# Product brief: robotic lawn mower for small gardens

**Who and why**
- Owners of small gardens who want the lawn kept short without mowing it themselves.
- We sell online. Each machine travels by parcel, and a returned one costs us the margin on several sold.

**What it must do**
- Mow 350 m² in a day, inside a buried boundary wire, and recharge by itself.
- Run 0.9 h per charge on a 26 V battery.
- Cut at least 250 mm wide, at heights from 20 to 50 mm, set without tools.
- Along a bed, cut at least 25 mm beyond its wheel on one side. Along a wall, leave no more than 60 mm on that side.
- Climb 30% slopes.

**Limits**
- 680 x 500 x 310 mm and 12 kg, ready to run.
- Carrying load: 105 N.
- Lives outdoors: IP24.

**Safety**
- IEC 60335-2-107. The blade stands within 2 s when the machine is stopped, lifted or opened.

**Our dock (exists)**
- Two flat prongs, 20 mm wide and 6 mm thick, 140 mm between centres.
- Upper faces 106 mm above the ground; they reach 20 mm into the nose.
- Supplies 29 V, 3 A.

**Shipping and service**
- Survives a 600 mm drop in its carton.
- Ships with the battery fitted but isolated.
- The owner can replace blade and battery at home.

**Business**
- 10,000 a year.
- Works cost about €220, for a shop price near €700.
- Processes and suppliers are open.

The designer's answer:

## What the lawn and the parcel ask for

- **Slope.** At the 12 kg limit, 30% needs 118 × 0.287 = 34 N, plus about 17 N rolling drag in grass. On wheels of 100 mm radius that is 51 × 0.1 / 2 = 2.5 N m each.
- **Area.** A 280 mm cut at 0.42 m/s for 0.9 h sweeps 380 m². If wandering covers everything three times, 350 m² takes three runs and two charges, about 5 h.
- **Energy.** 25.6 V × 3 Ah = 77 Wh, so the mean draw must stay under 85 W.
- **Obstacle.** The rear wheels carry about 65 N (centre of mass estimated 170 mm ahead of the axle). With full grip, the mower pushes with 65 N.

## Getting the blade past the wheel

| Choice | Taken | Rejected, and why |
|---|---|---|
| Blade position | 55 mm right of centre, between drive wheels and nose | Centred: to cut 25 mm past a tyre, a 280 mm blade needs tyres within 115 mm of the middle. Motors and gearboxes alone reach 138 mm |
| Support | Two driven rear wheels, one caster | Two casters: a rigid body on four points can unload a drive wheel, and the second caster costs money |
| Cutting height | Blade, motor and guard move together | Raising the body would lift the charging contacts off the dock's fixed prongs |
| Blade drive | Direct from the motor | A belt adds pulleys and bearings; the upright motor fits under 310 mm anyway |
| Wheel reduction | Three spur stages | A worm would hold on a slope, but at about 50% efficiency it drains the battery |

The blade reaches 195 mm to the right and the tyre 164 mm. The shell ends at 246 mm, which leaves a guard distance of 51 mm. The caster swivels 490 mm ahead of the axle, clear of the 306 mm guard.

## Wheel drive: 2.5 N m needed, 4.5 N m available

A 25 W brushed motor gives 0.059 N m at 4,050 rpm. The ratio is 5 × 4.5 × 4.5 = 101.25. At 80% efficiency the wheel gets 4.8 N m, rated 4.5 N m, at 40 rpm. Current limiting caps a blocked wheel at 8 N m, which sizes the teeth:

- Last stage, module 1.25: 8 / 0.03375 = 237 N. On 8 mm of face, 237 / (8 × 1.25 × 0.3) = 79 MPa. Acetal yields near 65 MPa, so this stage is hardened sintered steel.
- Middle stage, module 1: 66 / (5 × 1 × 0.3) = 44 MPa. Its pinion is acetal, which runs quietly and stays under that yield when cold; its strength when warm and its teeth's fatigue life have to be worked out.

The 12 mm axle runs in two 6001 bearings, 13 mm between centres. A 100 N wheel shock loads the outer one with 100 × 35 / 13 = 270 N, well inside its static rating of about 2,400 N. Both sides use the same gearbox parts.

## A blade that rises, floats and stops

A 200 W motor gives 0.48 N m at 4,000 rpm. It stands in a threaded cup; a hand dial raises it 15 mm a turn, so 15 to 60 mm takes three turns. The thread's lead angle is 3.3°, so it locks itself. The guard is bolted to the cup, and its wall stays 4 mm below the blade at every setting.

The unit hangs on two parallel links, 75 mm long and 46 mm apart, and can ride up 15 mm. A spring carries part of its weight.

The stop key, the hood, the carrying handle's grip switch and the caster's 12 mm drop all trip one hardware latch. It cuts the wheels' supply and drops a relay, which parts the blade motor from the pack and turns on a transistor that shorts it. A second relay drops with it and shorts both wheel motors.

## Materials and processes at 10,000 a year

This volume pays for moulds and press tools. Walls get 0.6 to 1° of draft, and screws form their own threads in moulded bosses.

| Pieces | Material | Process | What it asks of the shape |
|---|---|---|---|
| Shell | PP | Injection moulding | 3 mm wall; tough in a parcel drop |
| Hood, console, nose frame | ASA | Injection moulding | Colour lasts in sun; screws hidden below |
| Chassis, drive housing, handle, deck carrier, wheels | PP-GF30 | Injection moulding | Ribs, cored pillars |
| Gear cases, motor cup, links, blade hub | PA6-GF30 | Injection moulding | The gear cases' bearing seats are bored afterwards |
| Deck, skid, caster ball | PP | Injection moulding | Even walls |
| Tyres | TPE | Moulded over the wheel | A bead on the rim keys them |
| First clusters, height dial, caster bushes | Acetal | Injection moulding | Sliding faces |
| Pinions, second clusters, output gears, coupling | Sintered steel | Pressed | Straight along the press axis |
| Axles | Stainless 303 | Turned, milled, ground | Flats drive gear and wheel |
| Blade | Steel C45 | Stamped, hardened, ground | Flat |
| Caster arm | Steel C45 | Bent rod | One diameter |
| Gaskets, pads | Foam | Die-cut | Flat |

The €220 aim decides for brushed motors over brushless, sintered gears over cut ones, and a blade motor without a reducer.

## Handle, dock and rain

The handle lies under two chassis outriggers, so lifting presses it against them. The bar is 14 mm outside their edge; the two far screws take 105 × 14 / (2 × 27) = 27 N each.

In the nose, spring leaves 0.4 mm thick slope down to a bend 104 mm above the ground, and the prongs lift it 2 mm. A lift of 0.4 mm would lose contact with a small error in height; this one allows 1.5 mm either way. The upturned tips end at 108 mm, so that they still ride onto a prong 1.5 mm too high, and over the leaves the slot's roof rises from 109 to 114 mm. The bend lies close to the caster's swivel, where the nose's give hardly moves it.

At 3.5 mm of lift, 19 mm of leaf and 6 mm of its tab bend together: 193,000 × 0.4 × 3.5 / (2 × 19 × (19 / 3 + 6)) = 577 MPa, where hard 301 steel yields near 965 MPa. The contact force is about 4.6 N at 2 mm by calculation, and is to be tested. A wedge in the slot makes room for the caster's tube.

The main board sits in a gasketed bay, the battery in a gasketed box with drains. The keypad's well drains through a spout past its board.

## Bought parts and leads

Bought: motors, a LiFePO4 pack of eight 26650 cells, bearings, shaft seals, pick-up coils, sealed switch, fuse, display and screws. The pack's power lead passes a 20 A fuse and the main switch, both under the hood; switched off, the mower ships isolated.

Five leads enter the bay through grommets in open notches, so they are plugged in with the cover off. Wheel motor leads rise through the drive housing's neck. The blade lead has a slack loop for height and float. The nose harness follows the left wall.

## Assembly and service

1. Build the gearboxes and screw them into the drive housing, right one first, because its lead passes the bulkhead.
2. Build the mowing unit on its carrier.
3. Fit handle, drive and caster to the chassis, then hang the mowing unit.
4. Fit main board, battery and leads; close the bays.
5. Add shell with hood and console, then nose, blade and wheels.

The blade's hub snaps off when a tool squeezes two catches. The battery lies under two screws and a keyed plug.

## Check against the brief

- **350 m² in a day:** about 5 h by calculation; coverage to be tested.
- **Boundary wire:** two coils in the nose; sensing to be tested.
- **26 V:** met, 25.6 V nominal. **0.9 h:** to be tested; holds if the mean draw is under 85 W.
- **Cut width:** met, 280 mm. **Height:** met, 15 to 60 mm, by hand.
- **Past the wheel:** met, 27 mm past its cap and 31 mm past the tyre. **Along a wall:** met, 51 mm. Both on the right only.
- **30% slope:** torque met. Grip needs about 0.7 at 10.5 kg (44 N of pull on 65 N); to be tested on wet grass. If the wheels slip, the tyres need deeper lugs or the rear wheels more of the weight.
- **Size:** met, about 605 x 444 x 280 mm, the height over the stop key. **Mass:** met, 10.5 kg.
- **Carrying load 105 N:** 27 N on each far screw; the screws' hold and the handle are to be tested.
- **IP24, 600 mm drop:** to be tested; the carton and its padding aren't drawn yet.
- **IEC 60335-2-107:** missed as long as the blade runs on when the tail is raised by the shell, and the front may not feel a child. The model has no tilt sensor either; whether the latch needs one has to be settled from the standard. The rest is to be tested.
- **Blade stop in 2 s:** missed when the tail is raised by the shell, which trips neither grip switch nor caster. The shell must first rise a little on its posts and trip the latch, too; its travel, springs and switch have to be worked out. Once the latch trips, estimated 0.9 s, to be tested.
- **Dock:** to be tested. The prongs clear the slot and lift the leaves 2 mm, which by calculation allows an error in height of 1.5 mm either way.
- **Shipped isolated, blade changed at home:** met. **Battery changed at home:** to be tested; the pack has to be lifted clear of its box and then drawn forward from under the console's edge.
- **€220:** not costed. Brushed motors, sintered gears, direct blade drive and shared gearboxes serve it.

Trade-offs I accept, save where I name a change:

- The acetal pinion has a margin of only 1.5 at a blocked wheel, and less when warm. This stays open; if its life falls short, the first cluster must have a steel pinion, or the 5 mm wide wheel that it drives must be wider.
- There is no holding brake; with the wheels' supply merely cut, the mower would roll on a slope. The latch therefore also shorts the wheel motors, so that it only creeps; the speed is to be tested.
- There is no bumper; wheel current senses contact. A 30% climb already takes 44 N of pull, so current may miss a child; a contact strip across the full width of the front, clear of the dock, must reverse the wheels. Its shape round the curved front, its travel and its tripping force have to be worked out.
- The nose is estimated to give 2 to 3 mm under the mower's weight, and the blade to sag 1.3 mm.
- Pushing the open hood back at its top edge, 680 mm up, tips the mower with 103 × 170 / 680 = 26 N or less. The hood must come off its hinge arms under a lighter push; how they let go has to be worked out, and the force is to be tested.

## Lifting, bumping and tipping

Three needs are missed: a blade that stops when the shell is raised, a front that feels a child, and an open hood that gives way before the mower tips. None of the three changes named for them is in the model that follows yet. All three protect people, and hold up its release.

design.py (build123d, millimetres) builds the pieces and their assembly, and ends with product, the parts list, where each made piece names the folder of its shop programs. Its other words: bodies: what moves as one, the first standing still; joins: how the copies of a body hold; joints: a tree, each at 0 in the pose drawn; after: joints that move first; holds_by: the pair that keeps a setting, or hand, or load; loose: taken away before the rest moves; lifted: off the floor for this move; stops: copies that meet at the end of a range; loops: pins that close a linkage; couples: gears, screws, belts and cables; rolls: how it runs on the floor; springs: their two ends; cables: drawn only; order: each copy with the way it comes from, and how far; show: about six seconds of the product at work; along: threaded on before the wire is fixed; yearly: how many are made in a year; spec: the ratings, loads, sizes and flows of such a product; drives: what moves each axis. Part 1 of 4:

FILE: design.py
"""Three-wheeled robotic lawn mower with an offset blade. x runs forward from the rear axle, y to its left, z up from the lawn."""
import functools
import math
from bisect import bisect
from itertools import accumulate

from build123d import *

# ---------------------------------------------------------------- moulding
TAPER, LEAST_TAPER = 1.0, 0.6   # degrees on walls; on ribs, bosses and bores
DRAFT, LEAST_DRAFT = math.tan(math.radians(TAPER)), math.tan(math.radians(LEAST_TAPER))
SHELL_WALL, SKIN_WALL, WALL, RIB = 3.0, 2.5, 3.0, 1.6   # RIB is at the free edge
SEAM_GAP = 0.8
BOSS_D, PILOT_D, PILOT_DEPTH, CLEAR_D = 7.8, 3.1, 13.6, 4.4   # for 3.9 thread-forming screws
SMALL_BOSS_D, SMALL_PILOT_D, SMALL_CLEAR_D = 6, 2.3, 3.2   # for 2.9 screws

# ---------------------------------------------------------------- lines of the skin
CROWN = ((-110, 266), (-20, 271), (60, 272), (160, 270), (280, 255), (390, 229), (500, 188))   # x, z on the centre line
CAMBER = ((120, 18), (330, 10), (500, 2))   # x, the roof's drop 100 to the side
RIDGE, RIDGE_Y, RIDGE_END = 2.0, (40, 66), 330   # the raised middle of console and panel: height, flank, where it fades
WIDEST_X, STERN, BOW_FULLNESS = 290, 375, 3.5   # the hull in plan: an ellipse aft, a fuller one forward
BEAM = ((30, 174), (130, 170), (200, 163), (290, 130))   # z, half width
BOW = ((30, 508), (160, 504), (290, 455))   # z, x of the nose
SEAM_AFT = ((89, 231), (150, 201), (235, 157), (320, 118), (380, 96), (412, 88))   # x, z of the hood's lower edge
SEAM_FORE = ((434, 93), (455, 112), (480, 137), (495, 151), (506, 161), (520, 172))
SEAM_LOW = (424, 88)
LEDGE = ((140, 222), (250, 196), (380, 180), (510, 176))   # x, z of the shelf under the inserts
BROW = ((146, 176), (163, 153), (182, 130), (207, 113), (245, 103), (300, 100), (380, 99), (440, 98), (505, 94))   # x, y of the roof's edge
PANEL_EDGE = ((100, 92), (220, 87), (350, 86), (500, 80))   # x, y
FACE_Z, FACE_LEAN = 173, 0.6   # the hood's ribbed front: its foot and its lean
CONSOLE_FRONT = ((0, 114), (55, 115), (92, 109), (118, 101), (133, 92), (150, 74))   # y, x
CONSOLE_RIM = ((-22, 0), (-17, 30), (2, 60), (27, 85), (50, 105), (72, 119), (100, 132))   # x, y at its foot
FENDER_X, FENDER_Z, FENDER_R = 1, 99, 127
FENDER_RISE = ((0, 40), (45, 35), (85, 19), (125, 5), (170, 0), (290, -8))   # y, how far the fender sweeps up toward the console
ARCH_X, ARCH_Z, ARCH_R = 2, 95, 113
RIM_AFT, RIM_FORE, NOSE_TUCK = (118, 34), (400, 43), 12   # x, z of the skirt's lower edge
FOOT_ROOT = {-1: ((126, 123), (266, 105), (400, 81)), 1: ((126, 97), (266, 90), (400, 70))}   # x, z 180 from the middle; -1 is the right side
FOOT_SLOPE = {-1: ((126, 0.6), (266, 0.35), (400, 0.16)), 1: ((126, 1.3), (266, 1.15), (400, 0.6))}
TAIL = ((-84, 45), (-77, 90), (-64, 128), (-51, 155), (-41, 169), (-25, 174), (5, 174), (50, 174), (90, 174))   # x, y of the skirt
# The bulges' sides run straight down with draft, where they would tuck under at the rear
SKIRT = {-1: ((110, 175), (121, 184), (129, 204), (142, 226), (164, 239), (205, 244), (260, 246), (315, 244), (360, 240), (391, 227), (408, 202), (416, 178), (424, 165)),
         1: ((118, 177), (145, 186), (190, 193), (255, 197), (315, 198), (360, 196), (388, 189), (406, 178), (423, 164))}
BULGE_LEAN = ((340, 0), (390, 0.06), (408, 0.17), (424, 0.03))   # x, how much more the bulges' front faces lean
TAIL_X, SHOULDER_ROUND = -86, 4   # the blend that runs round the skirt's top, over bulges and fenders
POD = ((20, 12, 170), (35, 15, 140), (50, 17, 114), (70, 17, 95), (90, 16, 90), (105, 14, 98), (120, 11, 122), (141, 5, 178))   # bearing, height of the insert's side, inner radius
POD_MARGIN, POD_SINK = 7, 3.5

# ---------------------------------------------------------------- wheels; z runs outward from the inner face
AXLE_Z, WHEEL_Y, WHEEL_WIDTH, WHEEL_TURN = 100, 132, 32, 15
TREAD_R, LUGS, LUG_ROOT, LUG_TIP = 93, 18, 8, 3
LUG_R = AXLE_Z / math.cos(math.radians(4))   # it stands on the corner of a lug
RIM_R, WELL_R, WEB_Z, RING_Z = 86.5, 72.5, 12, 25
WHEEL_HUB_Z, WHEEL_RIBS, RIM_HOLES, RIM_HOLE_D = (8, 24), 8, 18, 3.5   # hub and ribs
CAP_R, CAP_DOME, CAP_SKIRT_R, CAP_WALL = 77.5, 4, 69.5, 2.0
CAP_BOSS_R, COMET_R, COMET_FLUTES = 21, 28, (-15, -5, 5, 15)
CAP_HOOKS, HOOK_WIDTH, HOOK_Z, HOOK_BARB = 4, 12, 25, 0.6

# ---------------------------------------------------------------- wheel gearboxes; z runs outward from the cover's face
SPLIT_Y, CASE_R, CASE_LENGTH, CASE_WALL, CASE_DEPTH = 80, 45, 52, 2.5, 27
MODULES, WHEEL_TEETH, PINION_TEETH, SHIFT = (0.8, 1.0, 1.25), (60, 54, 54), 12, 0.3
GEAR_RATIO = math.prod(teeth / PINION_TEETH for teeth in WHEEL_TEETH)
CENTRES = [m * (teeth + PINION_TEETH) / 2 for m, teeth in zip(MODULES, WHEEL_TEETH)]
BEARINGS_OF_TRAIN = (180, -52, 16)   # from each wheel to the pinion that drives it
PINION_Z, FIRST_Z, SECOND_Z, OUTPUT_Z = (1, 7.5), (1.5, 7, 15), (10, 15, 24), (16, 25, 29)
GEAR_PIN_D, GEAR_PIN_LENGTH, GEAR_PIN_Z, END_PLAY = 5, 35, -4, 0.3   # ISO 2338
PIN_SEAT_D, SEAT_GRIP = 4.96, 0.06   # reamed; bored under the size of bearings and seal
CLUSTER_BUSH, BUSH_GRIP, BUSH_PLAY = (8, 12), 0.03, 0.04   # its H7 seat, its length; a mandrel sizes the bore as it is pressed in
CASE_GASKET, CASE_GASKET_R, GASKET_GAP = 1.2, (42.4, 45.5), 0.8
AXLE_D, AXLE_BIG_D, GEAR_FLATS, WHEEL_FLATS = 12, 16, 10, 12
AXLE_BEARING, AXLE_BEARING_Z = (12, 28, 8, 17.1), (29, 42)   # 6001: bore, outside, width, inner ring
SEAL_Z, SEAL_D, SEAL_WIDTH, NOSE_D = 51, 30, 7, 34.5   # shaft seal 16 x 30 x 7
AXLE_SHORT, AXLE_TAP = 0.2, (13, 17)   # depth of thread and drill
SEAL_LEAD = (0.8, 1.5)   # the cone that leads the axle's shoulder through the seal's lip: depth, length
AXLE_START, AXLE_CLIP = 12.5, (9, 18.5, 1.1)   # DIN 6799: groove, outside, thickness
COVER_SCREWS, EAR_R, EAR_BEARING = ((12, 38), (12, -38), (90, 0)), 49, 57   # four ears, high and low, take the wheel's tilt
DRIVE_MOTOR_D, DRIVE_MOTOR_LENGTH, DRIVE_SHAFT_D, DRIVE_SHAFT_FLAT, DRIVE_PILOT_D, DRIVE_SCREW_PITCH = 42, 64, 4, 3.5, 13, 29
DRIVE_ARMATURE, BLADE_ARMATURE = (28, 30), (42, 52)   # across, length of the stack
HOUSING_Y, HOUSING_MOUNTS, HOUSING_NECK, NECK_D = SPLIT_Y - WALL, ((-51, 40), (86, 52)), (12, 24), 20
LEAD_WINDOW, LEAD_WINDOW_D = (10, 31), 16   # x, z in the bulkhead; it passes the right motor's plug
ODOMETER_X, ODOMETER_SIZE, ODOMETER_PITCH, BOARD, BOARD_ROUND = 31, (64, 44), 54, 1.6, 3

# ---------------------------------------------------------------- chassis
FLOOR_Z, REAR_DECK_Z, RISER_X, CHASSIS_RIM, REAR_X, REAR_Y = 97, 146, 107, 112, -60, 129
FLOOR_EDGE = ((RISER_X + 0.6, REAR_Y + 0.6), (160, 151), (230, 163), (345, 163), (405, 150), (440, 128), (458, 100))   # x, y
SHELL_POSTS = ((-48, 120, 198), (82, 120, 212), (290, 154, CHASSIS_RIM))   # x, y, top
BAY, BAY_TOP, BAY_WALL, FOAM, FOAM_SQUEEZE = (-44, 68, -105, 105), 194, 2.4, 3, 0.9
BAY_ROUND, GASKET = 9, (1.8, -4.8)   # the gasket's edges, from the wall's outside
BAY_SCREWS = ((-20, 113.5), (-20, -113.5), (50, 113.5), (50, -113.5), (76.5, 0), (-52.5, 0))
BAY_LEADS = {"pack": (1, 68), "front": (1, 44), "keypad": (1, -16), "blade": (1, -55), "grip": (-1, -54)}   # front or rear wall, y
NOTCH_D, NOTCH_DEPTH, GROMMET_BORE, GROMMET_HOLE, BAY_VENT = 12, 8.5, 7, 12, (-10, -80)   # the depth is to the middle of the lead
PACK_WIRES, HARNESS_WIRES = ((0, 2.2), (80, 2.2), (155, 1.6), (220, 1.4), (285, 1.4)), (1.4, 1.2, 1.2, 1.2, 1.2) * 2   # bearing in the bundle and diameter; diameters
BLADE_WIRE, KEYPAD_LEAD, GRIP_LEAD = 2.2, 4.5, 3
MAIN_BOARD, MAIN_BOARD_Z, MAIN_BOARD_SCREWS = (-38, 62, -95, 95), 156, [(x, y) for x in (-32, 56) for y in (-89, 0, 89)]
PACK, PACK_AT, BOX, BOX_TOP = (54, 106, 70), (138.5, 62), (RISER_X, 202, 4.5, 119.5), 172   # 8 cells 26650
PAD, PACK_PLUG, PACK_PLUG_AT = (-20, 20, -40, 40), (10, 12, 11), (170.5, 39, 153.5)   # keyed plug: two 30 A poles and the thermistor's
BOX_SCREWS, BOX_DRAINS, DRAIN_D, BOX_ROUND, BOX_GASKET = ((150, -6), (150, 130)), ((114, 11.5), (195, 11.5)), 3, 5, (-0.3, -4)
SWITCH_AT, FUSE_AT, SOCKET_AT, BOX_GROMMET = ((183.5, y) for y in (27, 60, 84, 105))
SWITCH_BODY, FUSE_THREAD, FUSE_DEPTH = (11, 30, 22), 16, 45
HANDLE_X, HANDLE_Y, HANDLE_ARM, HANDLE_BAR, HANDLE_DEPTH = (-100, -44), 80, 18, 16, 28
HANDLE_DIP, HANDLE_SCREWS, OUTRIGGER_X = (50, 16), ((-51, 71), (-69, 71)), -78   # the bar's half length, and how far it lies under the arms
GRIP_SWITCH, GRIP_SWITCH_SCREW = (14, 104, 2, 5), 46   # width, length, thickness at its tabs and in the middle; y
COIL_AT, COIL_D, COIL_LENGTH, COIL_SEAT, COIL_LUG = (425, 95), 10, 28, 9, (12, 2)   # lug: reach, thickness
NOSE_TOWER, NOSE_TOWER_TOP, CATCH_AT, CATCH_Z, CATCH_MAGNET, GLUE_GAP = (420, 458, -11, 11), 156, (429, 0), 166, (10, 3), 0.15
LIFT_BOARD, LIFT_BOARD_Z, LIFT_BOARD_SCREWS = (437.5, 496, -9, 9), 166, ((442, 0), (452, 0))
NOSE_SCREWS = ((448, 45),)
GIRDER_Y, GIRDER_TOP, GIRDER_THICK = (33, 7), (150, 125), 2   # at the battery box and at the nose's tower
STAY_KNEE, STAY_TOP = (225, 18), 143
FLOOR_DRAINS = ((210, 22), (300, 40))   # for the pockets that the girder closes
RAIN_DRAIN_D, REAR_DRAINS, SIDE_DRAIN = 6, ((-51, 20), (100, 15), (100, 68), (100, 105)), (240, 110)   # rain from the keypad's spout and the hood's seam leaves here
WELL_RADIUS, WELL_ARC, WELL_Z, WELL_TEETH_Z = 80, 130, 48, 37
HARNESS_CLIPS = ((225, 128), (300, 128), (375, 128))

DECK_AT, CARRIER_Z, FINGER = (258, -55), 82, (82, 12)   # fingers: reach, width
# The deck and its skid rise and fall with the blade; their heights are taken from the blade's underside
DECK_R, DECK_LIP, DECK_SHOULDER, DECK_FLAT, DECK_CHANNEL, DECK_ROOF = 153, -4, 11.5, (88, 14), (95, 132), 21   # flat: r, z
DOME_R, DOME_BORE, SOCKET_DEPTH, DECK_PEG = 43, 36, 5, 4
COMB_R, COMB_ARC, COMB_TEETH, TOOTH_D, TOOTH_TIP, COMB_SHELF, APRON_ARC, DAM_ARC = 173, (-29, -12), 4, 6, -1, 7, (-39, -10), (-35, -11)
SKID_AT, SKID_TURN, SKID_LENGTH, SKID_WIDTH, SKID_Z, SKID_SCREWS = (22, -161), 14, 114, 16, -10, (30, 76)   # its tail, from the spindle
TOWER_R, TOWER_TOP, KEY_WIDTH, KEY_R, KEY_Z = 43.3, 134, 6, 47.6, (69, 74)
BLADE_R, BLADE_THICK, BLADE_SHOULDER, BLADE_WAIST, BLADE_BORE, BLADE_BEVEL, BLADE_LAND, BLADE_SCREW_R = 140, 1.5, (98, 29), 50, 44, 25, 0.3, 28
BLADE_ROUNDS, BLADE_EDGE = (8, 2, 2, 8, 20), (-8, 60)   # corner radii; where the bevel runs, from the shoulder
CUT_HEIGHT, CUT_RANGE = 30, (15, 60)
LEAD, STARTS, CREST_R, CUP_R, THREAD_Z, THREAD_FLANK, LUG_Z = 15, 3, 43, 40.5, (77, 127), 20, 137   # THREAD_Z: the middles of its first and last ridge
CUP_FLOOR, CUP_TOP, CUP_RINGS, VENTS, VENT_R, VENT_ARC, LID_SLOTS = 28, 140, (37, 64), 8, (32, 36.4), 32, (12, 16, 4)   # slots: count, length, width
BLADE_MOTOR_D, BLADE_MOTOR_LENGTH, BLADE_PILOT_D, BLADE_MOTOR_SCREW_R, SPINDLE_D, SPINDLE_FLAT = 63, 100, 22, 25, 8, 7
COUPLING_Z, COUPLING_D, COUPLING_HEX, CATCH_R, CATCH_WIDTH, CATCH_BARB, CATCH_PLAY = (8, 16, 20), 44, 17, 15.3, 13, 0.8, 0.1
HUB_R, VANES, VANE_R, VANE_TOP = 52, 12, 34, 9.5
HUB_PLAY, CRUSH_RIBS, CRUSH_D, CRUSH = 0.4, 6, 1.2, 0.2   # ribs take up the play in the blade and round the coupling; the blade crushes them by this on the diameter
DIAL_TOP, DIAL_FLANGE_R, DIAL_GRIPS, DIAL_RING, RETAINER_SCREW_R = 152, 56, 12, (105.4, 112), 63.5
TICKS, TICK = range(20, 61, 5), (0.5, 0.4)   # cutting heights, read at the dial's top; width, depth
LINK, LINK_X, LINK_Z, LINK_SPACING, LINK_HALF, LINK_PIN_D, FLOAT = 75, 120, 119.5, 46, 26.6, 6, 15
LINK_EYE, LINK_PIN_HEAD, LINK_PIN_TAIL, CHEEK_HOLE, EYE_HOLE = 11, (5, 2), 3, 5.94, 6.2   # the pins are pressed into the cheeks
CHEEK_Y, LINK_CLIP, FLOAT_SPRING, BUFFER = 28.8, (5, 11, 0.7), (1.4, 12), (10, 3)   # DIN 6799; wire and outside

# ---------------------------------------------------------------- caster
SWIVEL_X, TRAIL, BALL_R, ROD_D, ROD_BEND, CRANK_Y, CRANK_Z = 490, 28, 41, 8, 8, 47, 79
STEM_TOP, CASTER_DROP, TUBE_Z, BUSH, BUSH_LUG = 161, 12, (104, 136), (11, 8, 15, 2), 11.5   # bush: seat, length, flange, its thickness
BALL_BEARING, BALL_BEARING_Y, BALL_HUB_R, ROD_END_Y = (8, 22, 7, 12.5), 16, 13.5, 34   # 608
ROD_THREAD, PIN_GRIP, CROSS_PIN, M8_WASHER, LIFT_MAGNET = 12, 0.02, (2.5, 14), (8.4, 16, 1.6), (6, 3)

# ---------------------------------------------------------------- details of the skin
FENDER_GROOVES = (((44, 99), (19, 105), (-5, 114)), ((54, 107), (27, 108), (-1, 117)), ((66, 116), (34, 112), (5, 120)), ((79, 125), (44, 116), (12, 123)))   # x, y
NOSE_OUTLINE = ((0, 132), (60, 130.5), (93, 127), (106, 121), (117, 89), (111, 80), (79, 65))   # y, z of the frame
NOSE_MOUTH, NOSE_FOOT, NOSE_PROUD = (62, 93), (89, 43), (0.8, 2.2)
SLOT_Y, SLOT_Z, SLOT_BACK, WEDGE_X, WEDGE_SWEEP, BEVEL_Y, BEVEL_Z = 94, (96, 109), 472, 501.6, 27, 56, 117
CONTACT_Y, CONTACT_WIDTH, CONTACT_THICK, CONTACT_SCREW_Z = 70, 10, 0.4, 117
CONTACT_ROOM = (6.5, 114)   # half width and roof of the slot's headroom over each contact
PANEL_STEPS, PANEL_STEP_BOW, FACE_RIBS = (130, 150, 170, 190, 210), 5, (181, 186, 191)
PANEL_FOOT, FACE_ROUND, HOOD_GAP = 176, 9, 1.5
TERRACES = ((60, 244), (200, 244), (225, 232), (310, 232), (335, 206), (395, 206), (420, PANEL_FOOT), (540, PANEL_FOOT))   # x, z of the floor under the panel
PANEL_SCREWS, INSERT_SCREWS = ((134, 62, 244), (147, 62, 244), (296, 66, 232), (462, 58, PANEL_FOOT)), ((210, 132, 205), (300, 134, 190), (405, 126, 180))   # x, y, seat
# The scoop ahead of the grip has flat sides
GRIP_X, GRIP_Y, GRIP_MOUTH, GRIP_DEPTH, GRIP_PROUD, DENT_END, GRIP_SCREW = (352, 368), 72, (64, 50), 11, 2, 450, (360, 36, 206)
GRIP_RIBS = ((338, 398), 76, 13)   # from and to, y, depth
KEYPAD = ((12, 51), (43, 48), (68, 42), (69.5, 0))   # x, y
KEYPAD_Z, KEYPAD_CAMBER, KEYPAD_FLOOR, KEY_SPLITS, KEYS = 273.5, 15, 263, (44, 22), ((28, 40.5), (28, -40.5), (56, 35), (56, -35), (63, 0))
STOP_BASE, STOP_TOP, STOP_Z, STOP_TRAVEL = ((14, 33), (56, 25)), ((19, 25), (46, 20)), (273.5, 280), 3
STOP_PEGS, PEG_D, PEG_PLAY, STOP_TUBE_D, STOP_TUBE_Z, STOP_SPRING, STOP_SPRING_Z = (34, 13), 6.8, 0.45, 11, (247, 272), (0.8, 13.6), 276
SPOUT_AT, SPOUT_D, SPOUT_BORE, SPOUT_Z = (18.5, 0), 7, 4, 240   # it drains the keypad's well
DISPLAY_X, DISPLAY, DISPLAY_Z, DISPLAY_SCREW = 1, (12, 56, 1), 263.2, 24.5   # behind the stop key
WINDOW, WINDOW_ROUND, WINDOW_SEAT = (14, 38, 1.5), 3, 269.4
STOP_PAD, STOP_OVERTRAVEL, STOP_SWITCH_HEIGHT, KEY_GAP = (5, 3), 1.0, 2.5, 0.5   # a rubber pad spares the switch, a C&K KSR
STUD_AT, STUD_HEAD, STUD_DOME, STUD_D, STUD_LENGTH = (78, 3.5), 4.4, (1.2, 2.6), 2.5, 23.5
HINGE_AT, HINGE_Y, HINGE_WIDTH, HINGE_R, TRUNNION_D, HOOD_SWING, HINGE_LEG, ARM_FOOT = (80, 254), 62, 9, (40, 48), 6, 112, -119.8, 5   # open, it leans past centre
HOOD_STOP_X = (106, 113)
CONSOLE_SCREWS, TRAY_Z, KEY_BOARD, KEY_BOARD_Z, KEY_BOARD_SCREWS, TACT_HEIGHT = ((30, 64), (72, 88)), 234, (9, 85, -48, 48), 251, ((14, 42), (76, 40)), 5.1

# ---------------------------------------------------------------- boards and their plugs, as (x, y) in the mower
MAIN_PLUGS = {"pack": (50, 75), "winter": (30, 85), "front": (52, 27), "blade": (45, -52), "keypad": (-20, -20), "grip": (-18, -60), "left": (-14, 58), "right": (-14, 22), "odometer": (28, 24)}
KEY_PLUG, DISPLAY_PLUG, LIFT_PLUG, HOOD_SENSOR, ODOMETER_PLUG = (22, -26), (17, 16), (466, 0), (440.5, 5.6), (14, 12)


# ---------------------------------------------------------------- curves and surfaces
@functools.cache
def spline(rows):
    """A batten's curve through rows of (place, value), running straight on beyond its ends."""
    xs, ys = zip(*rows)
    steps = [b - a for a, b in zip(xs, xs[1:])]
    rates = [(b - a) / h for a, b, h in zip(ys, ys[1:], steps)]
    bend = [0.0] * len(xs)
    for _ in range(40):
        for i in range(1, len(xs) - 1):
            bend[i] = (6 * (rates[i] - rates[i - 1]) - steps[i - 1] * bend[i - 1] - steps[i] * bend[i + 1]) / (2 * (steps[i - 1] + steps[i]))

    def value(x):
        i = min(max(bisect(xs, x) - 1, 0), len(steps) - 1)
        h, t = steps[i], min(max(x, xs[0]), xs[-1]) - xs[i]
        start, jerk = rates[i] - h * (2 * bend[i] + bend[i + 1]) / 6, (bend[i + 1] - bend[i]) / h
        return ys[i] + t * (start + t * (bend[i] / 2 + t * jerk / 6)) + (x - xs[i] - t) * (start + t * (bend[i] + t * jerk / 2))
    return value


def spread(first, last, count):
    return [first + (last - first) * i / (count - 1) for i in range(count)]


def polar(radius, angle, centre=(0, 0)):
    return centre[0] + radius * math.cos(math.radians(angle)), centre[1] + radius * math.sin(math.radians(angle))


def ease(t):
    t = min(max(t, 0), 1)
    return t * t * (3 - 2 * t)


def blend(a, b, reach):
    """Distance to two faces that are joined by a fillet."""
    h = max(reach - abs(a - b), 0) / reach
    return min(a, b) - h ** 3 * reach / 6


def mirrored(half):
    """A line across the mower from its left half, which starts on the centre line."""
    return [(x, -y) for x, y in half[:0:-1]] + list(half)


def smooth_edge(points, closed=False):
    return Edge.make_spline([Vector(p) for p in points], periodic=closed, parameters=list(range(len(points) + closed)))


def stretches(points, count, runs=None):
    """A long spline as several edges that run smoothly into each other; it is closed if its ends meet."""
    points, runs = [Vector(p) for p in points], runs or list(range(len(points)))
    last, closed = len(points) - 1, points[0] == points[-1]
    whole = Edge.make_spline(points[:-1] if closed else points, periodic=closed, parameters=runs).geom_adaptor()
    cuts = [round(i) for i in spread(0, last, count + 1)]
    return [Edge.make_spline(points[a:b + 1], [Vector(whole.DN(runs[i], 1)) for i in (a, b)], parameters=runs[a:b + 1], scale=False) for a, b in zip(cuts, cuts[1:])]


def run_lengths(points):
    return [0, *accumulate(math.dist(a, b) for a, b in zip(points, points[1:]))]


def closed_by(edges, *corners):
    """A wire of these edges, shut by straight lines through the corners."""
    stops = [edges[-1] @ 1, *map(Vector, corners), edges[0] @ 0]
    return Wire([*edges, *(Edge.make_line(a, b) for a, b in zip(stops, stops[1:]))])


def below(sections, floor=0, patches=1):
    """The solid under a surface that is given as cross-sections."""
    return Solid.make_loft([closed_by(stretches(s, patches), (*s[-1][:2], floor), (*s[0][:2], floor)) for s in sections])


def under(height, xs, ys, inset=0.0):
    """The solid under z = height(x, y), or under a face that lies inset below it."""
    def lowered(x, y):
        return height(x, y) - inset * math.hypot(1, height(x + 0.5, y) - height(x - 0.5, y), height(x, y + 0.5) - height(x, y - 0.5))
    return below([[(x, y, lowered(x, y)) for y in ys] for x in xs])


def shifted(points, by, closed=False):
    """A line in plan, moved sideways to its right."""
    out = []
    for i, (x, y) in enumerate(points):
        a, b = (points[i - 1], points[(i + 1) % len(points)]) if closed else (points[max(i - 1, 0)], points[min(i + 1, len(points) - 1)])
        out.append((x + by * (b[1] - a[1]) / math.dist(a, b), y - by * (b[0] - a[0]) / math.dist(a, b)))
    return out


def fence(line, corners, z0, z1, shift0=0.0, shift1=0.0):
    """An upright solid bounded by a smooth line in plan and by straight runs through the corners; the line leans from shift0 to shift1."""
    return Solid.make_loft([closed_by([Edge.make_spline([(*p, z) for p in shifted(line, by)], parameters=run_lengths(line))], *((*c, z) for c in corners)) for z, by in ((z0, shift0), (z1, shift1))], True)


def across(outline, y0=-300, y1=300):
    """A side profile, drawn at y = 0, run from y0 to y1."""
    return Solid.extrude(Face(outline).moved(Location((0, y0, 0))), (0, y1 - y0, 0))


def roof(x, y):
    flank = ease((abs(y) - RIDGE_Y[0]) / (RIDGE_Y[1] - RIDGE_Y[0])) - (y / 100) ** 2
    return spline(CROWN)(x) - spline(CAMBER)(x) * (y / 100) ** 2 - 5 * (max(abs(y) - 100, 0) / 50) ** 3 - RIDGE * flank * ease((RIDGE_END - x) / 170)


def seam_z(x):
    return max(spline(SEAM_AFT)(x), spline(SEAM_FORE)(x))


def hull_radius(bearing, z, inset=0.0):
    c, s = polar(1, bearing)
    length, n = (spline(BOW)(z) - WIDEST_X, BOW_FULLNESS) if c > 0 else (STERN, 2)
    return (abs(c / (length - inset)) ** n + abs(s / (spline(BEAM)(z) - inset)) ** n) ** (-1 / n)


def hull_point(bearing, z, inset=0.0):
    return polar(hull_radius(bearing, z, inset), bearing, (WIDEST_X, 0))


def hull_y(x, z):
    length, n = (spline(BOW)(z) - WIDEST_X, BOW_FULLNESS) if x > WIDEST_X else (STERN, 2)
    return spline(BEAM)(z) * max(1 - abs((x - WIDEST_X) / length) ** n, 0) ** (1 / n)


def saddle_distance(x, y, z):
    """Distance to the shell's upper face: flank, fender and deck bulge, filleted into each other."""
    side, out = (1 if y > 0 else -1), abs(y)
    flank = out - hull_y(max(x, -40), z) + (max(90 - x, 0) / 9) ** 2 - (max(x - 408, 0) / 8) ** 2
    rise = spline(FENDER_RISE)(math.hypot(y, 15)) * ease((x + 85) / 115)
    sweep = 32 * math.tanh((170 - out) / 32) * ease((x - 30) / 110)
    fender = math.hypot(x - sweep - FENDER_X, max(z - rise - FENDER_Z, 0)) - FENDER_R
    slope = spline(FOOT_SLOPE[side])(max(x, 110))
    foot = (z - spline(FOOT_ROOT[side])(x) + slope * (out - 180) + (max(125 - x, 0) / 10) ** 2) / math.hypot(1, slope)
    body = blend(blend(flank, fender, 40), foot, 38 - 24 * ease((x - 280) / 130))
    return -blend(blend(-body, roof(x, 160 * math.tanh((y / 160) ** 2) ** 0.5) - 9 - z, 20), (335 - out - 0.62 * z) / 1.2, 24)


@functools.cache
def saddle_points():
    """Where a fan of rays meets that face in each cross-section, and how squarely."""
    rows = []
    for x in spread(-100, 440, 55):
        row = []
        for angle in spread(171, 9, 55):
            (c, s), near, far = polar(1, angle), 60, 330
            for _ in range(18):
                r = (near + far) / 2
                near, far = (r, far) if saddle_distance(x, r * c, 20 + r * s) < 0 else (near, r)
            at = Vector(x, r * c, 20 + r * s)
            normal = Vector(*(saddle_distance(*(at + d)) - saddle_distance(*(at - d)) for d in ((0.5, 0, 0), (0, 0.5, 0), (0, 0, 0.5)))).normalized()
            row.append((at, Vector(0, c, s) / max(normal.dot(Vector(0, c, s)), 0.2)))
        rows.append(row)
    return rows


@functools.cache
def saddle(inset):
    return below([[tuple(at - inward * inset) for at, inward in row] for row in saddle_points()], patches=6)


def skirt_line(z, inset=0.0):
    """The skirt in plan at height z. Its sides lean in; the nose is tucked under, and flush with the hood along the seam."""
    nose, seam_heights = [], []
    for bearing in spread(-46, 46, 17):
        level = 120
        for _ in range(12):
            level = (level + seam_z(hull_point(bearing, level)[0])) / 2
        nose.append(hull_point(bearing, level))
        seam_heights.append(level)
    right, left = [(x, -y) for x, y in TAIL + SKIRT[-1]], list(TAIL + SKIRT[1])[::-1]
    line, first = [(TAIL_X, 0), *right, *nose, *left], 1 + len(right)
    outward = shifted(line, 1, closed=True)

    def tuck(height):
        t = (165 - height) / (165 - RIM_FORE[1])
        return NOSE_TUCK * (0.35 * t + 0.8 * max(t, 0) ** 2)
    points = []
    for i, ((x, y), (u, v)) in enumerate(zip(line, outward)):
        lean = DRAFT * (z - RIM_FORE[1]) + max(spline(BULGE_LEAN)(x), 0) * (x > BULGE_LEAN[0][0]) * 70 * math.tanh((z - RIM_FORE[1]) / 70)
        if first <= i < first + len(nose):
            lean = (0.45 + 0.55 * ease((x - 428) / 25)) * (tuck(z) - tuck(seam_heights[i - first]))
        points.append((x - (u - x) * (lean + inset), y - (v - y) * (lean + inset), z))
    return line, points


@functools.cache
def skirt(inset):
    wires = []
    for z in spread(25, 275, 6):
        line, points = skirt_line(z, inset)
        wires.append(Wire(stretches(points + points[:1], 7, run_lengths(line + line[:1]))))
    return Solid.make_loft(wires)


@functools.cache
def shell_body(inset):
    """The shell's form, solid, or the room that lies inset within it."""
    sections = [[tuple(at - inward * inset) for at, inward in row] for row in saddle_points()]
    sky = Solid.make_loft([closed_by(stretches(s, 6), (s[0][0], 330, s[-1][2]), (s[0][0], 330, 320), (s[0][0], -330, 320), (s[0][0], -330, s[0][2])) for s in sections])
    return skirt(inset).cut(above_seam(2 + inset, 150)).cut(sky)


@functools.cache
def above_seam(lift, start=SEAM_AFT[0][0]):
    """All that lies over the hood's lower edge, from x = start forward."""
    aft = [(x, 0, spline(SEAM_AFT)(x) + lift) for x in spread(start, SEAM_AFT[-1][0], 8)]
    fore = [(x, 0, z + lift) for x, z in SEAM_FORE]
    low = Edge.make_three_point_arc(aft[-1], (SEAM_LOW[0], 0, SEAM_LOW[1] + lift), fore[0])
    return across(closed_by([Edge.make_spline(aft), low, Edge.make_spline(fore)], (fore[-1][0], 0, 310), (start, 0, 310)))


@functools.cache
def under_arch(grow=0.0):
    """The wheel arches and all that lies under the rim."""
    (ax, az), (bx, bz), (cx, cz) = (polar(ARCH_R + grow, a, (ARCH_X, ARCH_Z)) for a in (170, 90, 2))
    arch = Edge.make_three_point_arc((ax, 0, az), (bx, 0, bz), (cx, 0, cz))
    return across(closed_by([arch], (RIM_AFT[0] + grow, 0, RIM_AFT[1] + grow), (RIM_FORE[0], 0, RIM_FORE[1] + grow), (600, 0, RIM_FORE[1] + grow), (600, 0, -20), (-200, 0, -20), (-200, 0, az)), -340, 340)


@functools.cache
def hull(inset):
    return Solid.make_loft([Wire(stretches([(*hull_point(180 + 7.5 * i, z, inset), z) for i in range(49)], 5)) for z in spread(70, 290, 6)])


@functools.cache
def under_roof(inset):
    return under(roof, spread(-30, 520, 14), spread(-180, 180, 29), inset)


@functools.cache
def above_ledge(lift):
    line = Edge.make_spline([(x, 0, z + lift) for x, z in LEDGE])
    return across(closed_by([line], (LEDGE[-1][0], 0, 300), (LEDGE[0][0], 0, 300)))


def outside_brow(side, inset):
    """What lies outboard of the roof's edge on one side."""
    line = [(x, side * y) for x, y in BROW]
    return fence(line, ((BROW[-1][0], side * 230), (BROW[0][0], side * 230)), 160, 280, side * (inset - 3.5), side * (inset + 2.5))


def face_x(y, z):
    plan = (spline(BOW)(FACE_Z) - WIDEST_X) * (1 - abs(y / spline(BEAM)(FACE_Z)) ** BOW_FULLNESS) ** (1 / BOW_FULLNESS)
    return WIDEST_X + plan + 4 * (y / 95) ** 4 - FACE_LEAN * (z - FACE_Z)


@functools.cache
def before_face(inset):
    """What lies ahead of the hood's leaning front."""
    back = inset * math.hypot(1, FACE_LEAN)
    return Solid.make_loft([closed_by([smooth_edge([(face_x(y, z) - back, y, z) for y in spread(-120, 120, 9)])], (560, 120, z), (560, -120, z)) for z in (150, 230)], True)


@functools.cache
def behind_hood(shift, draft=0.0):
    """What lies behind the console's front edge, moved forward by shift."""
    return fence(mirrored([(x, y) for y, x in CONSOLE_FRONT]), ((-120, 200), (-120, -200)), 190, 300, shift + 78 * draft, shift - 32 * draft)


@functools.cache
def hood_body(inset):
    """The hood's form with its two shelves, solid, or the room that lies inset within it."""
    shelves = [above_ledge(-inset) & outside_brow(side, inset) for side in (-1, 1)]
    return (hull(inset) & hood_crown(inset)).cut(*shelves)


def pod(side, inset):
    """A shoulder insert's form, lofted through sections that fan out from the hull's middle."""
    wires = []
    for bearing in spread(POD[0][0] + 0.4 * inset, POD[-1][0] - 1.6 * inset, 17):
        level = 190
        for _ in range(3):
            level = spline(LEDGE)(hull_point(bearing, level)[0])
        high, inner = (spline(tuple((row[0], row[k]) for row in POD))(bearing) for k in (1, 2))
        outer = hull_radius(bearing, level, POD_MARGIN)
        foot, corner = Vector(outer + 5, level - 16), Vector(outer - high * 5 / 16, level + high)
        top = Vector(inner, roof(*polar(inner, bearing, (WIDEST_X, 0))) - POD_SINK)
        crown = (corner + top) / 2 + Vector(0.04, 0.06) * (top - corner).length
        foot, corner, crown, top = (p - Vector(*way) * inset for p, way in zip((foot, corner, crown, top), ((1.05, 0), (0.82, 0.72), (0.45, 0.92), (0, 1.1))))
        a, b = corner + (foot - corner).normalized() * 6, corner + (crown - corner).normalized() * 8

        def up(p):
            return Vector(*polar(p.X, side * bearing, (WIDEST_X, 0)), p.Y)
        edges = [Edge.make_line(up(foot), up(a)), Edge.make_bezier(up(a), up(corner), up(b)), Edge.make_bezier(up(b), up(crown), up(top))]
        wires.append(closed_by(edges, up(Vector(top.X, foot.Y))))
    return Solid.make_loft(wires)


def console_fence(inset):
    """The console's bevelled rim."""
    return fence(mirrored(CONSOLE_RIM)[::-1], ((150, -150), (150, 150)), 222, 286, 4 - inset * 1.1, -14 - inset * 1.1)


# ---------------------------------------------------------------- features that many pieces share
ON_BASE = (Align.CENTER, Align.CENTER, Align.MIN)


def revolved(profile, mode=Mode.ADD, arc=360, start=0):
    """Turns a profile of (r, z) about the piece's z axis."""
    with BuildSketch(Plane.XZ.rotated((0, 0, start))) as section:
        Polygon(*profile, align=None)
    revolve(section.sketch, Axis.Z, arc, mode=mode)


def turned(*profile):
    with BuildPart() as part:
        revolved(profile)
    return part.part


def posts(places, d, root, tip, mode=Mode.ADD, draft=LEAST_DRAFT, plane=Plane.XY):
    """Drafted round posts or pockets that run from root to tip along the plane's normal; d is at the tip."""
    way = plane.z_dir * math.copysign(1, tip - root)
    post = Solid.make_cone(d / 2 + draft * abs(tip - root), d / 2, abs(tip - root)) if draft else Solid.make_cylinder(d / 2, abs(tip - root))
    add([post.moved(Plane(plane.from_local_coords((x, y, root)), plane.x_dir, way).location) for x, y in places], mode=mode)


def holes(places, d, mouth, end, lead=0.0, plane=Plane.XY):
    """Straight holes from mouth to end, with a lead-in at the mouth."""
    way = plane.z_dir * math.copysign(1, end - mouth)
    starts = [Plane(plane.from_local_coords((x, y, mouth)), plane.x_dir, way) for x, y in places]
    pin = Solid.make_cylinder(d / 2, abs(end - mouth))
    if lead:
        pin = pin.fuse(Solid.make_cone(d / 2 + lead, d / 2, lead))
    add([pin.moved(start.location) for start in starts], mode=Mode.SUBTRACT)


def pilots(places, mouth, end, d=PILOT_D, mode=Mode.SUBTRACT, plane=Plane.XY):
    """Drafted holes for thread-forming screws, with a lead-in; they measure d at 6 deep."""
    deep, way = abs(end - mouth), plane.z_dir * math.copysign(1, end - mouth)
    wide = d / 2 + 5.7 * LEAST_DRAFT
    profile = [(0, -0.2), (wide + 0.5, -0.2), (wide, 0.3), (wide - (deep - 0.3) * LEAST_DRAFT, deep), (0, deep)]
    pin = Solid.revolve(Face(Wire.make_polygon([(r, 0, z) for r, z in profile])), 360, Axis.Z)
    add([pin.moved(Plane(plane.from_local_coords((x, y, mouth)), plane.x_dir, way).location) for x, y in places], mode=mode)


def press_seat(at, d, mouth, end, stock=0.0, lead=0.5):
    """A seat that is bored for a press fit; with stock, it is as moulded."""
    way, moulded = math.copysign(1, end - mouth), stock and stock + abs(end - mouth) * LEAST_DRAFT
    add(turned((0, mouth), (d / 2 + lead, mouth), (d / 2 - stock, mouth + way * (lead + stock)), (d / 2 - moulded, end), (0, end)).moved(Location(at)), mode=Mode.SUBTRACT)


def between(*sections):
    """A flat-faced solid through polygons that have the same number of corners."""
    sides = [(a[i - 1], a[i], b[i], b[i - 1]) for a, b in zip(sections, sections[1:]) for i in range(len(a))]
    return Solid(Shell([Face(Wire.make_polygon(corners)) for corners in (sections[0], *sides, sections[-1])]))


def rib(a, b, root, tip_a, tip_b=None, thick=RIB):
    """A drafted rib from a to b in plan, standing on the level root."""
    tip_b = tip_a if tip_b is None else tip_b
    side, high = Vector(a[1] - b[1], b[0] - a[0]).normalized(), max(abs(tip_a - root), abs(tip_b - root))

    def section(at, other, tip):
        inward = (Vector(other) - Vector(at)).normalized() * LEAST_DRAFT
        return [Vector(*at, z) + inward * abs(z - root) + side * way * (thick / 2 + LEAST_DRAFT * (high - abs(z - root))) for z, way in ((root, -1), (root, 1), (tip, 1), (tip, -1))]
    return between(section(a, b, tip_a), section(b, a, tip_b))


def grown(corners, by):
    """A polygon with each side moved outward."""
    corners, out = [Vector(p) for p in corners], []
    turn = math.copysign(1, sum(a.cross(b).Z for a, b in zip(corners, corners[1:] + corners[:1])))
    for a, b, c in zip(corners[-1:] + corners, corners, corners[1:] + corners[:1]):
        before, after = ((q - p).normalized().cross(Vector(0, 0, turn)) for p, q in ((a, b), (b, c)))
        out.append(tuple(b + (before + after) * by / (1 + before.dot(after)))[:2])
    return out


def rounded(corners, radius):
    """A flat outline with rounded corners."""
    with BuildSketch() as outline:
        Polygon(*corners, align=None)
        if radius:
            fillet(outline.vertices(), radius)
    return outline.face()


def rectangle(x0, x1, y0, y1, radius=0.0, grow=0.0):
    return rounded([(x0 - grow, y0 - grow), (x1 + grow, y0 - grow), (x1 + grow, y1 + grow), (x0 - grow, y1 + grow)], radius and radius + grow)


def raised(outline, root, tip, mode=Mode.ADD, taper=LEAST_TAPER, plane=Plane.XY):
    """Extrudes a flat outline from root to tip along the plane's normal; it narrows on the way."""
    face = outline.moved(plane.offset(root).location)
    way = plane.z_dir * math.copysign(1, tip - root)
    extrude(Face((face if face.normal_at().dot(way) > 0 else -face).outer_wire()), abs(tip - root), way, taper=taper, mode=mode)


def flatted(d, across):
    """A round section with two flats."""
    with BuildSketch() as section:
        Circle(d / 2)
        Rectangle(across, d + 1, mode=Mode.INTERSECT)
    return section.face()


def both_sides(*places):
    return [(x, side * y) for x, y in places for side in (-1, 1)]


ALONG_X = Plane.YZ   # places are (y, z)
ALONG_Y = Plane.ZX   # places are (z, x)


def bosses(places, root, tip, small=False, plane=Plane.XY):
    """Bosses for thread-forming screws that enter at tip."""
    outside, pilot, deep = (SMALL_BOSS_D, SMALL_PILOT_D, 9.5) if small else (BOSS_D, PILOT_D, PILOT_DEPTH)
    posts(places, outside, root, tip, plane=plane)
    pilots(places, tip, tip + math.copysign(min(deep, abs(root - tip)), root - tip), pilot, plane=plane)


def pillars(places, floor, tip):
    """Tall bosses on a floor, cored out from under it; floor is its underside."""
    neck = tip - PILOT_DEPTH - 2
    bore = max(4, (neck - floor) / 7)
    posts(places, bore + 4.4, floor + 1, neck + 2, draft=2 * DRAFT)
    bosses(places, neck + 2, tip)
    posts(places, bore, floor, neck, Mode.SUBTRACT, 2 * DRAFT)


def tub(outline, floor, top, wall, bottom=WALL):
    """Drafted walls round outline(grow), which is their outside at the floor; wall is their thickness at the top."""
    raised(outline(0), floor, top)
    raised(outline(-wall - (top - floor) * LEAST_DRAFT), top, floor + bottom, Mode.SUBTRACT)


# ---------------------------------------------------------------- wheels
HOOK_R = CAP_SKIRT_R - CAP_WALL - HOOK_BARB - 0.1


def rim_line():
    """The rim's outside, with the bead that keys the tyre."""
    middle = WHEEL_WIDTH / 2
    edge = RIM_R - middle * LEAST_DRAFT
    return [(edge, 0), (RIM_R, middle - 1.5), (RIM_R + 1.2, middle - 1.2), (RIM_R + 1.2, middle + 1.2), (RIM_R, middle + 1.5), (edge, WHEEL_WIDTH)]


def make_wheel():
    rim_in = RIM_R - WALL
    with BuildPart() as wheel:
        revolved([(0, WEB_Z), (WELL_R + WALL - 0.2, WEB_Z), (WELL_R + WALL, RING_Z), (rim_in, RING_Z), (rim_in + 0.3, 0), *rim_line(),
                  (rim_in + 0.8, WHEEL_WIDTH), (rim_in, RING_Z + WALL), (WELL_R + 0.2, RING_Z + WALL), (WELL_R, WEB_Z + WALL), (0, WEB_Z + WALL)])
        for tip in WHEEL_HUB_Z:
            raised(flatted(AXLE_BIG_D + 7.4, WHEEL_FLATS + 7.4), WEB_Z + WALL / 2, tip)
        spokes = [22.5 + 360 * i / WHEEL_RIBS for i in range(WHEEL_RIBS)]
        add([rib(polar(9.4, a), polar(WELL_R + 1.5, a), WEB_Z + 1, WHEEL_HUB_Z[1] - 1, WEB_Z + WALL + 1) for a in spokes])
        add([rib(polar(NOSE_D / 2 + 4, a), polar(rim_in + 1.2, a), WEB_Z + 1, 6, 3) for a in spokes])
        add([rib(polar(WELL_R + 1.5, a), polar(rim_in + 1.2, a), RING_Z + 1, WEB_Z + 1, thick=RIB + 2 * LEAST_DRAFT * (WEB_Z - 2)) for a in spokes])
        raised(flatted(AXLE_BIG_D + 0.1, WHEEL_FLATS + 0.1), 0, WHEEL_WIDTH, Mode.SUBTRACT, 0)
        holes([polar(80.5, 10 + 360 * i / RIM_HOLES) for i in range(RIM_HOLES)], RIM_HOLE_D, RING_Z + WALL, RING_Z - 0.5)
        # snap hooks for the cap, each over a window in the web
        with BuildSketch(Plane.XY.offset(WEB_Z)):
            with PolarLocations(HOOK_R + 1.5, CAP_HOOKS):
                Rectangle(4, HOOK_WIDTH + 2)
        extrude(amount=WALL, mode=Mode.SUBTRACT)
        for i in range(CAP_HOOKS):
            arc = math.degrees(HOOK_WIDTH / HOOK_R)
            revolved([(HOOK_R - 2.0, WEB_Z), (HOOK_R, WEB_Z), (HOOK_R, HOOK_Z), (HOOK_R + HOOK_BARB + 0.05, HOOK_Z + 0.65), (HOOK_R + HOOK_BARB + 0.05, HOOK_Z + 1.2), (HOOK_R - 0.4, HOOK_Z + 3.2), (HOOK_R - 1.6, HOOK_Z + 3.2)],
                     arc=arc, start=360 * i / CAP_HOOKS - arc / 2)
    return wheel.part


def make_tyre():
    middle = WHEEL_WIDTH / 2
    lean = middle * LEAST_DRAFT
    flank = 1 - (LUG_ROOT - LUG_TIP) / 2 / (LUG_R - TREAD_R + 1)
    lug = between(*([(TREAD_R - 1, less - LUG_ROOT / 2, z), (LUG_R - less, less * flank - LUG_TIP / 2, z), (LUG_R - less, LUG_TIP / 2 - less * flank, z), (TREAD_R - 1, LUG_ROOT / 2 - less, z)]
                    for less, z in ((lean, 0), (0, middle), (lean, WHEEL_WIDTH))))
    with BuildPart() as tyre:
        revolved([*rim_line(), (TREAD_R - lean, WHEEL_WIDTH), (TREAD_R, middle), (TREAD_R - lean, 0)])
        with PolarLocations(0, LUGS, 90):
            add(lug)
    return tyre.part

def make_cap():
    foot, skirt_in, edge = RING_Z + WALL, CAP_SKIRT_R - CAP_WALL, CAP_R - 7

    def dome(r, lift=0.0):
        return r, foot + 2.3 + CAP_DOME * (1 - (r / edge) ** 2) + lift
    with BuildPart() as relief:   # the fluted comet
        with BuildSketch(Plane.XZ):
            with BuildLine():
                ThreePointArc(dome(CAP_BOSS_R - 3, 0.7), dome(45, 0.7), dome(edge, 0.3))
                Polyline(dome(edge, 0.3), dome(edge, -0.8), dome(CAP_BOSS_R - 3, -0.8), dome(CAP_BOSS_R - 3, 0.7))
            make_face()
        revolve(axis=Axis.Z)
        with BuildSketch():
            Circle(COMET_R)
            Rectangle(2 * COMET_R - 1, CAP_R, align=(Align.CENTER, Align.MIN))
            Circle(edge - 4, mode=Mode.INTERSECT)
            with Locations(*((x, 58) for x in COMET_FLUTES)):
                SlotOverall(46, 4, rotation=90, mode=Mode.SUBTRACT)
        extrude(amount=2 * foot, mode=Mode.INTERSECT)
    with BuildPart() as cap:
        with BuildSketch(Plane.XZ):
            with BuildLine():
                top = dome(0, 1.2)[1]
                Polyline((0, top - CAP_WALL), (0, top), (CAP_BOSS_R - 1, top), dome(CAP_BOSS_R + 0.5))
                ThreePointArc(dome(CAP_BOSS_R + 0.5), dome(45), dome(edge))
                ThreePointArc(dome(edge), (CAP_R - 2.5, foot + 3.2), (CAP_R, foot + 0.8))
                Polyline((CAP_R, foot + 0.8), (CAP_R, foot), (CAP_SKIRT_R, foot), (CAP_SKIRT_R - 0.1, HOOK_Z - 3), (skirt_in + 0.3, HOOK_Z - 3),   # the skirt that the hooks catch
                         (skirt_in - HOOK_BARB, HOOK_Z - 1), (skirt_in - HOOK_BARB, HOOK_Z - 0.1), (skirt_in, HOOK_Z + 0.5), dome(skirt_in - 0.1, -CAP_WALL))
                ThreePointArc(dome(skirt_in - 0.1, -CAP_WALL), dome(45, -CAP_WALL), dome(CAP_BOSS_R - 1, -CAP_WALL))
                Polyline(dome(CAP_BOSS_R - 1, -CAP_WALL), (CAP_BOSS_R - 3, top - CAP_WALL), (0, top - CAP_WALL))
            make_face()
        revolve(axis=Axis.Z)
        add(relief.part)
    return cap.part


# ---------------------------------------------------------------- wheel drives
SECOND_AT = polar(CENTRES[2], BEARINGS_OF_TRAIN[2])
FIRST_AT = polar(CENTRES[1], BEARINGS_OF_TRAIN[1], SECOND_AT)
MOTOR_AT = polar(CENTRES[0], BEARINGS_OF_TRAIN[0], FIRST_AT)
MOTOR_SCREWS = [polar(DRIVE_SCREW_PITCH / 2, a, MOTOR_AT) for a in (90, 270)]


def teeth(module, count, shift):
    """An involute spur gear's outline: 20 degree pressure angle, a tooth on +x, 0.12 module of backlash in the pair."""
    pitch, pressure = module * count / 2, math.radians(20)
    base, tip, root = pitch * math.cos(pressure), pitch + module * (1 + shift), pitch - module * (1.25 - shift)

    def half(r):
        roll = math.acos(min(base / r, 1))
        return math.degrees((math.pi / 2 + 2 * shift * math.tan(pressure) - 0.06) / count + math.tan(pressure) - pressure - math.tan(roll) + roll)
    radii, edges = [max(base, root) + (tip - max(base, root)) * t for t in (0, 0.12, 0.35, 0.65, 1)], []
    for i in range(count):
        at, step = 360 * i / count, 360 / count
        edges += [Edge.make_spline([polar(r, at + way * half(r)) for r in radii]) for way in (-1, 1)]
        edges.append(Edge.make_line(polar(tip, at - half(tip)), polar(tip, at + half(tip))))
        edges.append(Edge.make_three_point_arc(polar(radii[0], at + half(radii[0])), polar(root - 0.05 * module, at + step / 2), polar(radii[0], at + step - half(radii[0]))))
    return Face(Wire(edges))


def meshing(wheel_turn, stage):
    """How the pinion of a stage stands when its wheel is turned so far."""
    line = BEARINGS_OF_TRAIN[stage]
    return line + 180 + 180 / PINION_TEETH - (wheel_turn - line) * WHEEL_TEETH[stage] / PINION_TEETH


def d_section(d, across):
    """A round section with one flat."""
    with BuildSketch() as section:
        Circle(d / 2)
        with Locations((across, 0)):
            Rectangle(d, d, mode=Mode.SUBTRACT)
    return section.face()


def make_pinion():
    with BuildPart() as pinion:
        raised(teeth(MODULES[0], PINION_TEETH, SHIFT), *PINION_Z, taper=0)
        raised(d_section(DRIVE_SHAFT_D - 0.025, DRIVE_SHAFT_FLAT), *PINION_Z, Mode.SUBTRACT, 0)
    return pinion.part


def make_first_cluster():
    low, step, top = FIRST_Z
    rim = MODULES[0] * WHEEL_TEETH[0] / 2 - 3.6
    with BuildPart() as cluster:
        raised(teeth(MODULES[0], WHEEL_TEETH[0], -SHIFT), low, step, taper=0)
        revolved([(4.8, low), (rim, low), (rim - 0.3, step - 2.5), (5.1, step - 2.5)], Mode.SUBTRACT)
        raised(teeth(MODULES[1], PINION_TEETH, SHIFT), step, top, taper=0)
        holes([(0, 0)], GEAR_PIN_D + 0.2, low, top, 0.3)
    return cluster.part


def make_second_cluster():
    low, step, top = SECOND_Z
    with BuildPart() as cluster:
        raised(teeth(MODULES[1], WHEEL_TEETH[1], -SHIFT), low, step, taper=0)
        raised(teeth(MODULES[2], PINION_TEETH, SHIFT), step, top, taper=0)
        holes([polar(16.5, 30 + 60 * i) for i in range(6)], 9, low, step)
        holes([(0, 0)], CLUSTER_BUSH[0], low, top)
    return cluster.part


def make_output_gear():
    low, step, top = *OUTPUT_Z[:2], OUTPUT_Z[2] - END_PLAY
    with BuildPart() as gear:
        raised(teeth(MODULES[2], WHEEL_TEETH[2], -SHIFT), low, step, taper=0)
        with Locations((0, 0, step)):
            Cylinder(8.4, top - step, align=ON_BASE)   # bears on the inner ring only
        holes([polar(19.5, 60 * i) for i in range(6)], 15, low, step)
        raised(flatted(AXLE_D + 0.12, GEAR_FLATS + 0.12), low, top, Mode.SUBTRACT, 0)
    return gear.part


SHOULDER_Z = AXLE_BEARING_Z[1] + AXLE_BEARING[2]
WHEEL_SEAT_Z, AXLE_END = (WHEEL_Y - SPLIT_Y + z for z in WHEEL_HUB_Z)
CLIP_GROOVE = (OUTPUT_Z[0] - AXLE_CLIP[2] - 0.05, OUTPUT_Z[0])


def make_axle():
    small, big, end = AXLE_D / 2, AXLE_BIG_D / 2, AXLE_END - AXLE_SHORT   # the washer clamps the wheel, not the axle's end
    with BuildPart() as axle:
        revolved([(0, AXLE_START), (small - 0.5, AXLE_START), (small, AXLE_START + 0.5), (small, CLIP_GROOVE[0]), (AXLE_CLIP[0] / 2, CLIP_GROOVE[0]), (AXLE_CLIP[0] / 2, CLIP_GROOVE[1]), (small, CLIP_GROOVE[1]),
                  (small, SHOULDER_Z), (big - SEAL_LEAD[0], SHOULDER_Z), (big, SHOULDER_Z + SEAL_LEAD[1]), (big, end - 0.8), (big - 0.8, end), (0, end)])
        for across, z0, z1 in ((GEAR_FLATS, AXLE_START, OUTPUT_Z[2]), (WHEEL_FLATS, WHEEL_SEAT_Z, end)):
            with Locations(*((side * (across / 2 + 2), 0, z0) for side in (-1, 1))):
                Box(4, 20, z1 - z0, align=ON_BASE, mode=Mode.SUBTRACT)
        revolved([(0, end), (3, end), (3, end - AXLE_TAP[0]), (2.5, end - AXLE_TAP[0]), (2.5, end - AXLE_TAP[1]), (0, end - AXLE_TAP[1] - 1.5)], Mode.SUBTRACT)   # M6
    return axle.part


def stadium(radius):
    """The outline of gearboxes and drive housing."""
    with BuildSketch() as outline:
        with Locations((CASE_LENGTH / 2, 0)):
            SlotCenterToCenter(CASE_LENGTH, 2 * radius)
    return outline.face()


CASE_EARS = [polar(EAR_R, bearing + side * EAR_BEARING, (x, 0)) for x, bearing in ((0, 180), (CASE_LENGTH, 0)) for side in (-1, 1)]


def with_ears(radius):
    """That outline with an ear for each of the gearbox's screws."""
    with BuildSketch() as outline:
        add(stadium(radius))
        for x, y in CASE_EARS:
            SlotCenterPoint(((x + CASE_LENGTH * (x > 0)) / 2, y / 2), (x, y), 9)
    return outline.face()


PIN_END, CASE_NOSE = GEAR_PIN_Z + GEAR_PIN_LENGTH, SEAL_Z + SEAL_WIDTH
PIN_SEATS = ((FIRST_AT, FIRST_Z[2] + END_PLAY), (SECOND_AT, SECOND_Z[2] + END_PLAY))   # place, mouth
AXLE_SEATS = ((AXLE_BEARING[1], CASE_DEPTH, AXLE_BEARING_Z[0] + AXLE_BEARING[2]), (SEAL_D, CASE_NOSE, SEAL_Z), (AXLE_BEARING[1], SEAL_Z, AXLE_BEARING_Z[1]))   # for two 6001 and the seal


def make_gear_case(stock=0.0):
    top, nose = CASE_DEPTH + WALL, CASE_NOSE
    seat = AXLE_BEARING[1]
    with BuildPart() as case:
        raised(stadium(CASE_R), 0, top)
        raised(with_ears(CASE_R - 1), 0, WALL, taper=0)
        raised(stadium(CASE_R - CASE_WALL), 0, CASE_DEPTH, Mode.SUBTRACT)
        posts([(0, 0)], NOSE_D, top, nose, draft=DRAFT)
        add([rib(polar(seat / 2 + 1, a), polar(40, a), top - 1, SEAL_Z - 4, top + 1) for a in (45, 100, 180, 260, 315)])
        posts([FIRST_AT, SECOND_AT], 10, top, PIN_END + 3)
        posts(COVER_SCREWS, BOSS_D, CASE_DEPTH, 0)
        add([rib((x, y), (x + 5.4 * (y == 0), y * 1.14), CASE_DEPTH + 1, 2, thick=5.5) for x, y in COVER_SCREWS])
        pilots(COVER_SCREWS, 0, 11.5)
        posts(COVER_SCREWS, 3.6, top, 13.5, Mode.SUBTRACT)
        holes(CASE_EARS, CLEAR_D, WALL, 0)
        for pin, mouth in PIN_SEATS:
            posts([pin], 9.4, CASE_DEPTH, mouth)
            press_seat(pin, PIN_SEAT_D, mouth, PIN_END, stock / 2)
            holes([pin], GEAR_PIN_D - 0.8, PIN_END, PIN_END + 0.8)
        for d, mouth, end in AXLE_SEATS:
            press_seat((0, 0), d - SEAT_GRIP, mouth, end, stock)
        for mouth in (CASE_DEPTH, nose):
            posts([(0, 0)], seat - 2.4, mouth, AXLE_BEARING_Z[1] - 2, Mode.SUBTRACT)
    return case.part


def make_gear_cover():
    lip = CASE_R - CASE_WALL - 0.2
    with BuildPart() as cover:
        for tip in (1.2, -WALL - 2):   # lips that locate it in the case and in the housing
            raised(stadium(lip), -WALL / 2, tip, taper=2)
            raised(stadium(lip - 1.8), tip, 0 if tip > 0 else -WALL, Mode.SUBTRACT, 2)
        posts(COVER_SCREWS, 10, 2, 0, Mode.SUBTRACT)
        posts(COVER_SCREWS, 10, -WALL - 3, -WALL, Mode.SUBTRACT)
        raised(with_ears(CASE_R), -GASKET_GAP, GASKET_GAP - WALL, taper=0)   # sunk on both faces for the gaskets
        posts(CASE_EARS, 7, 0, -WALL, draft=0)
        posts([FIRST_AT], 9, 0, FIRST_Z[0] - END_PLAY)
        posts([SECOND_AT], 9.4, 0, SECOND_Z[0] - END_PLAY)
        posts([FIRST_AT, SECOND_AT], 10, -WALL, GEAR_PIN_Z - 2)
        holes([FIRST_AT], GEAR_PIN_D + 0.1, FIRST_Z[0] - END_PLAY, GEAR_PIN_Z - 0.3, 0.4)
        holes([SECOND_AT], GEAR_PIN_D + 0.1, SECOND_Z[0] - END_PLAY, GEAR_PIN_Z - 0.3, 0.4)
        holes([MOTOR_AT], DRIVE_PILOT_D + 0.1, -WALL, 0, 0.5)
        holes([*COVER_SCREWS, *CASE_EARS, *MOTOR_SCREWS], CLEAR_D, 0, -WALL)
    return cover.part
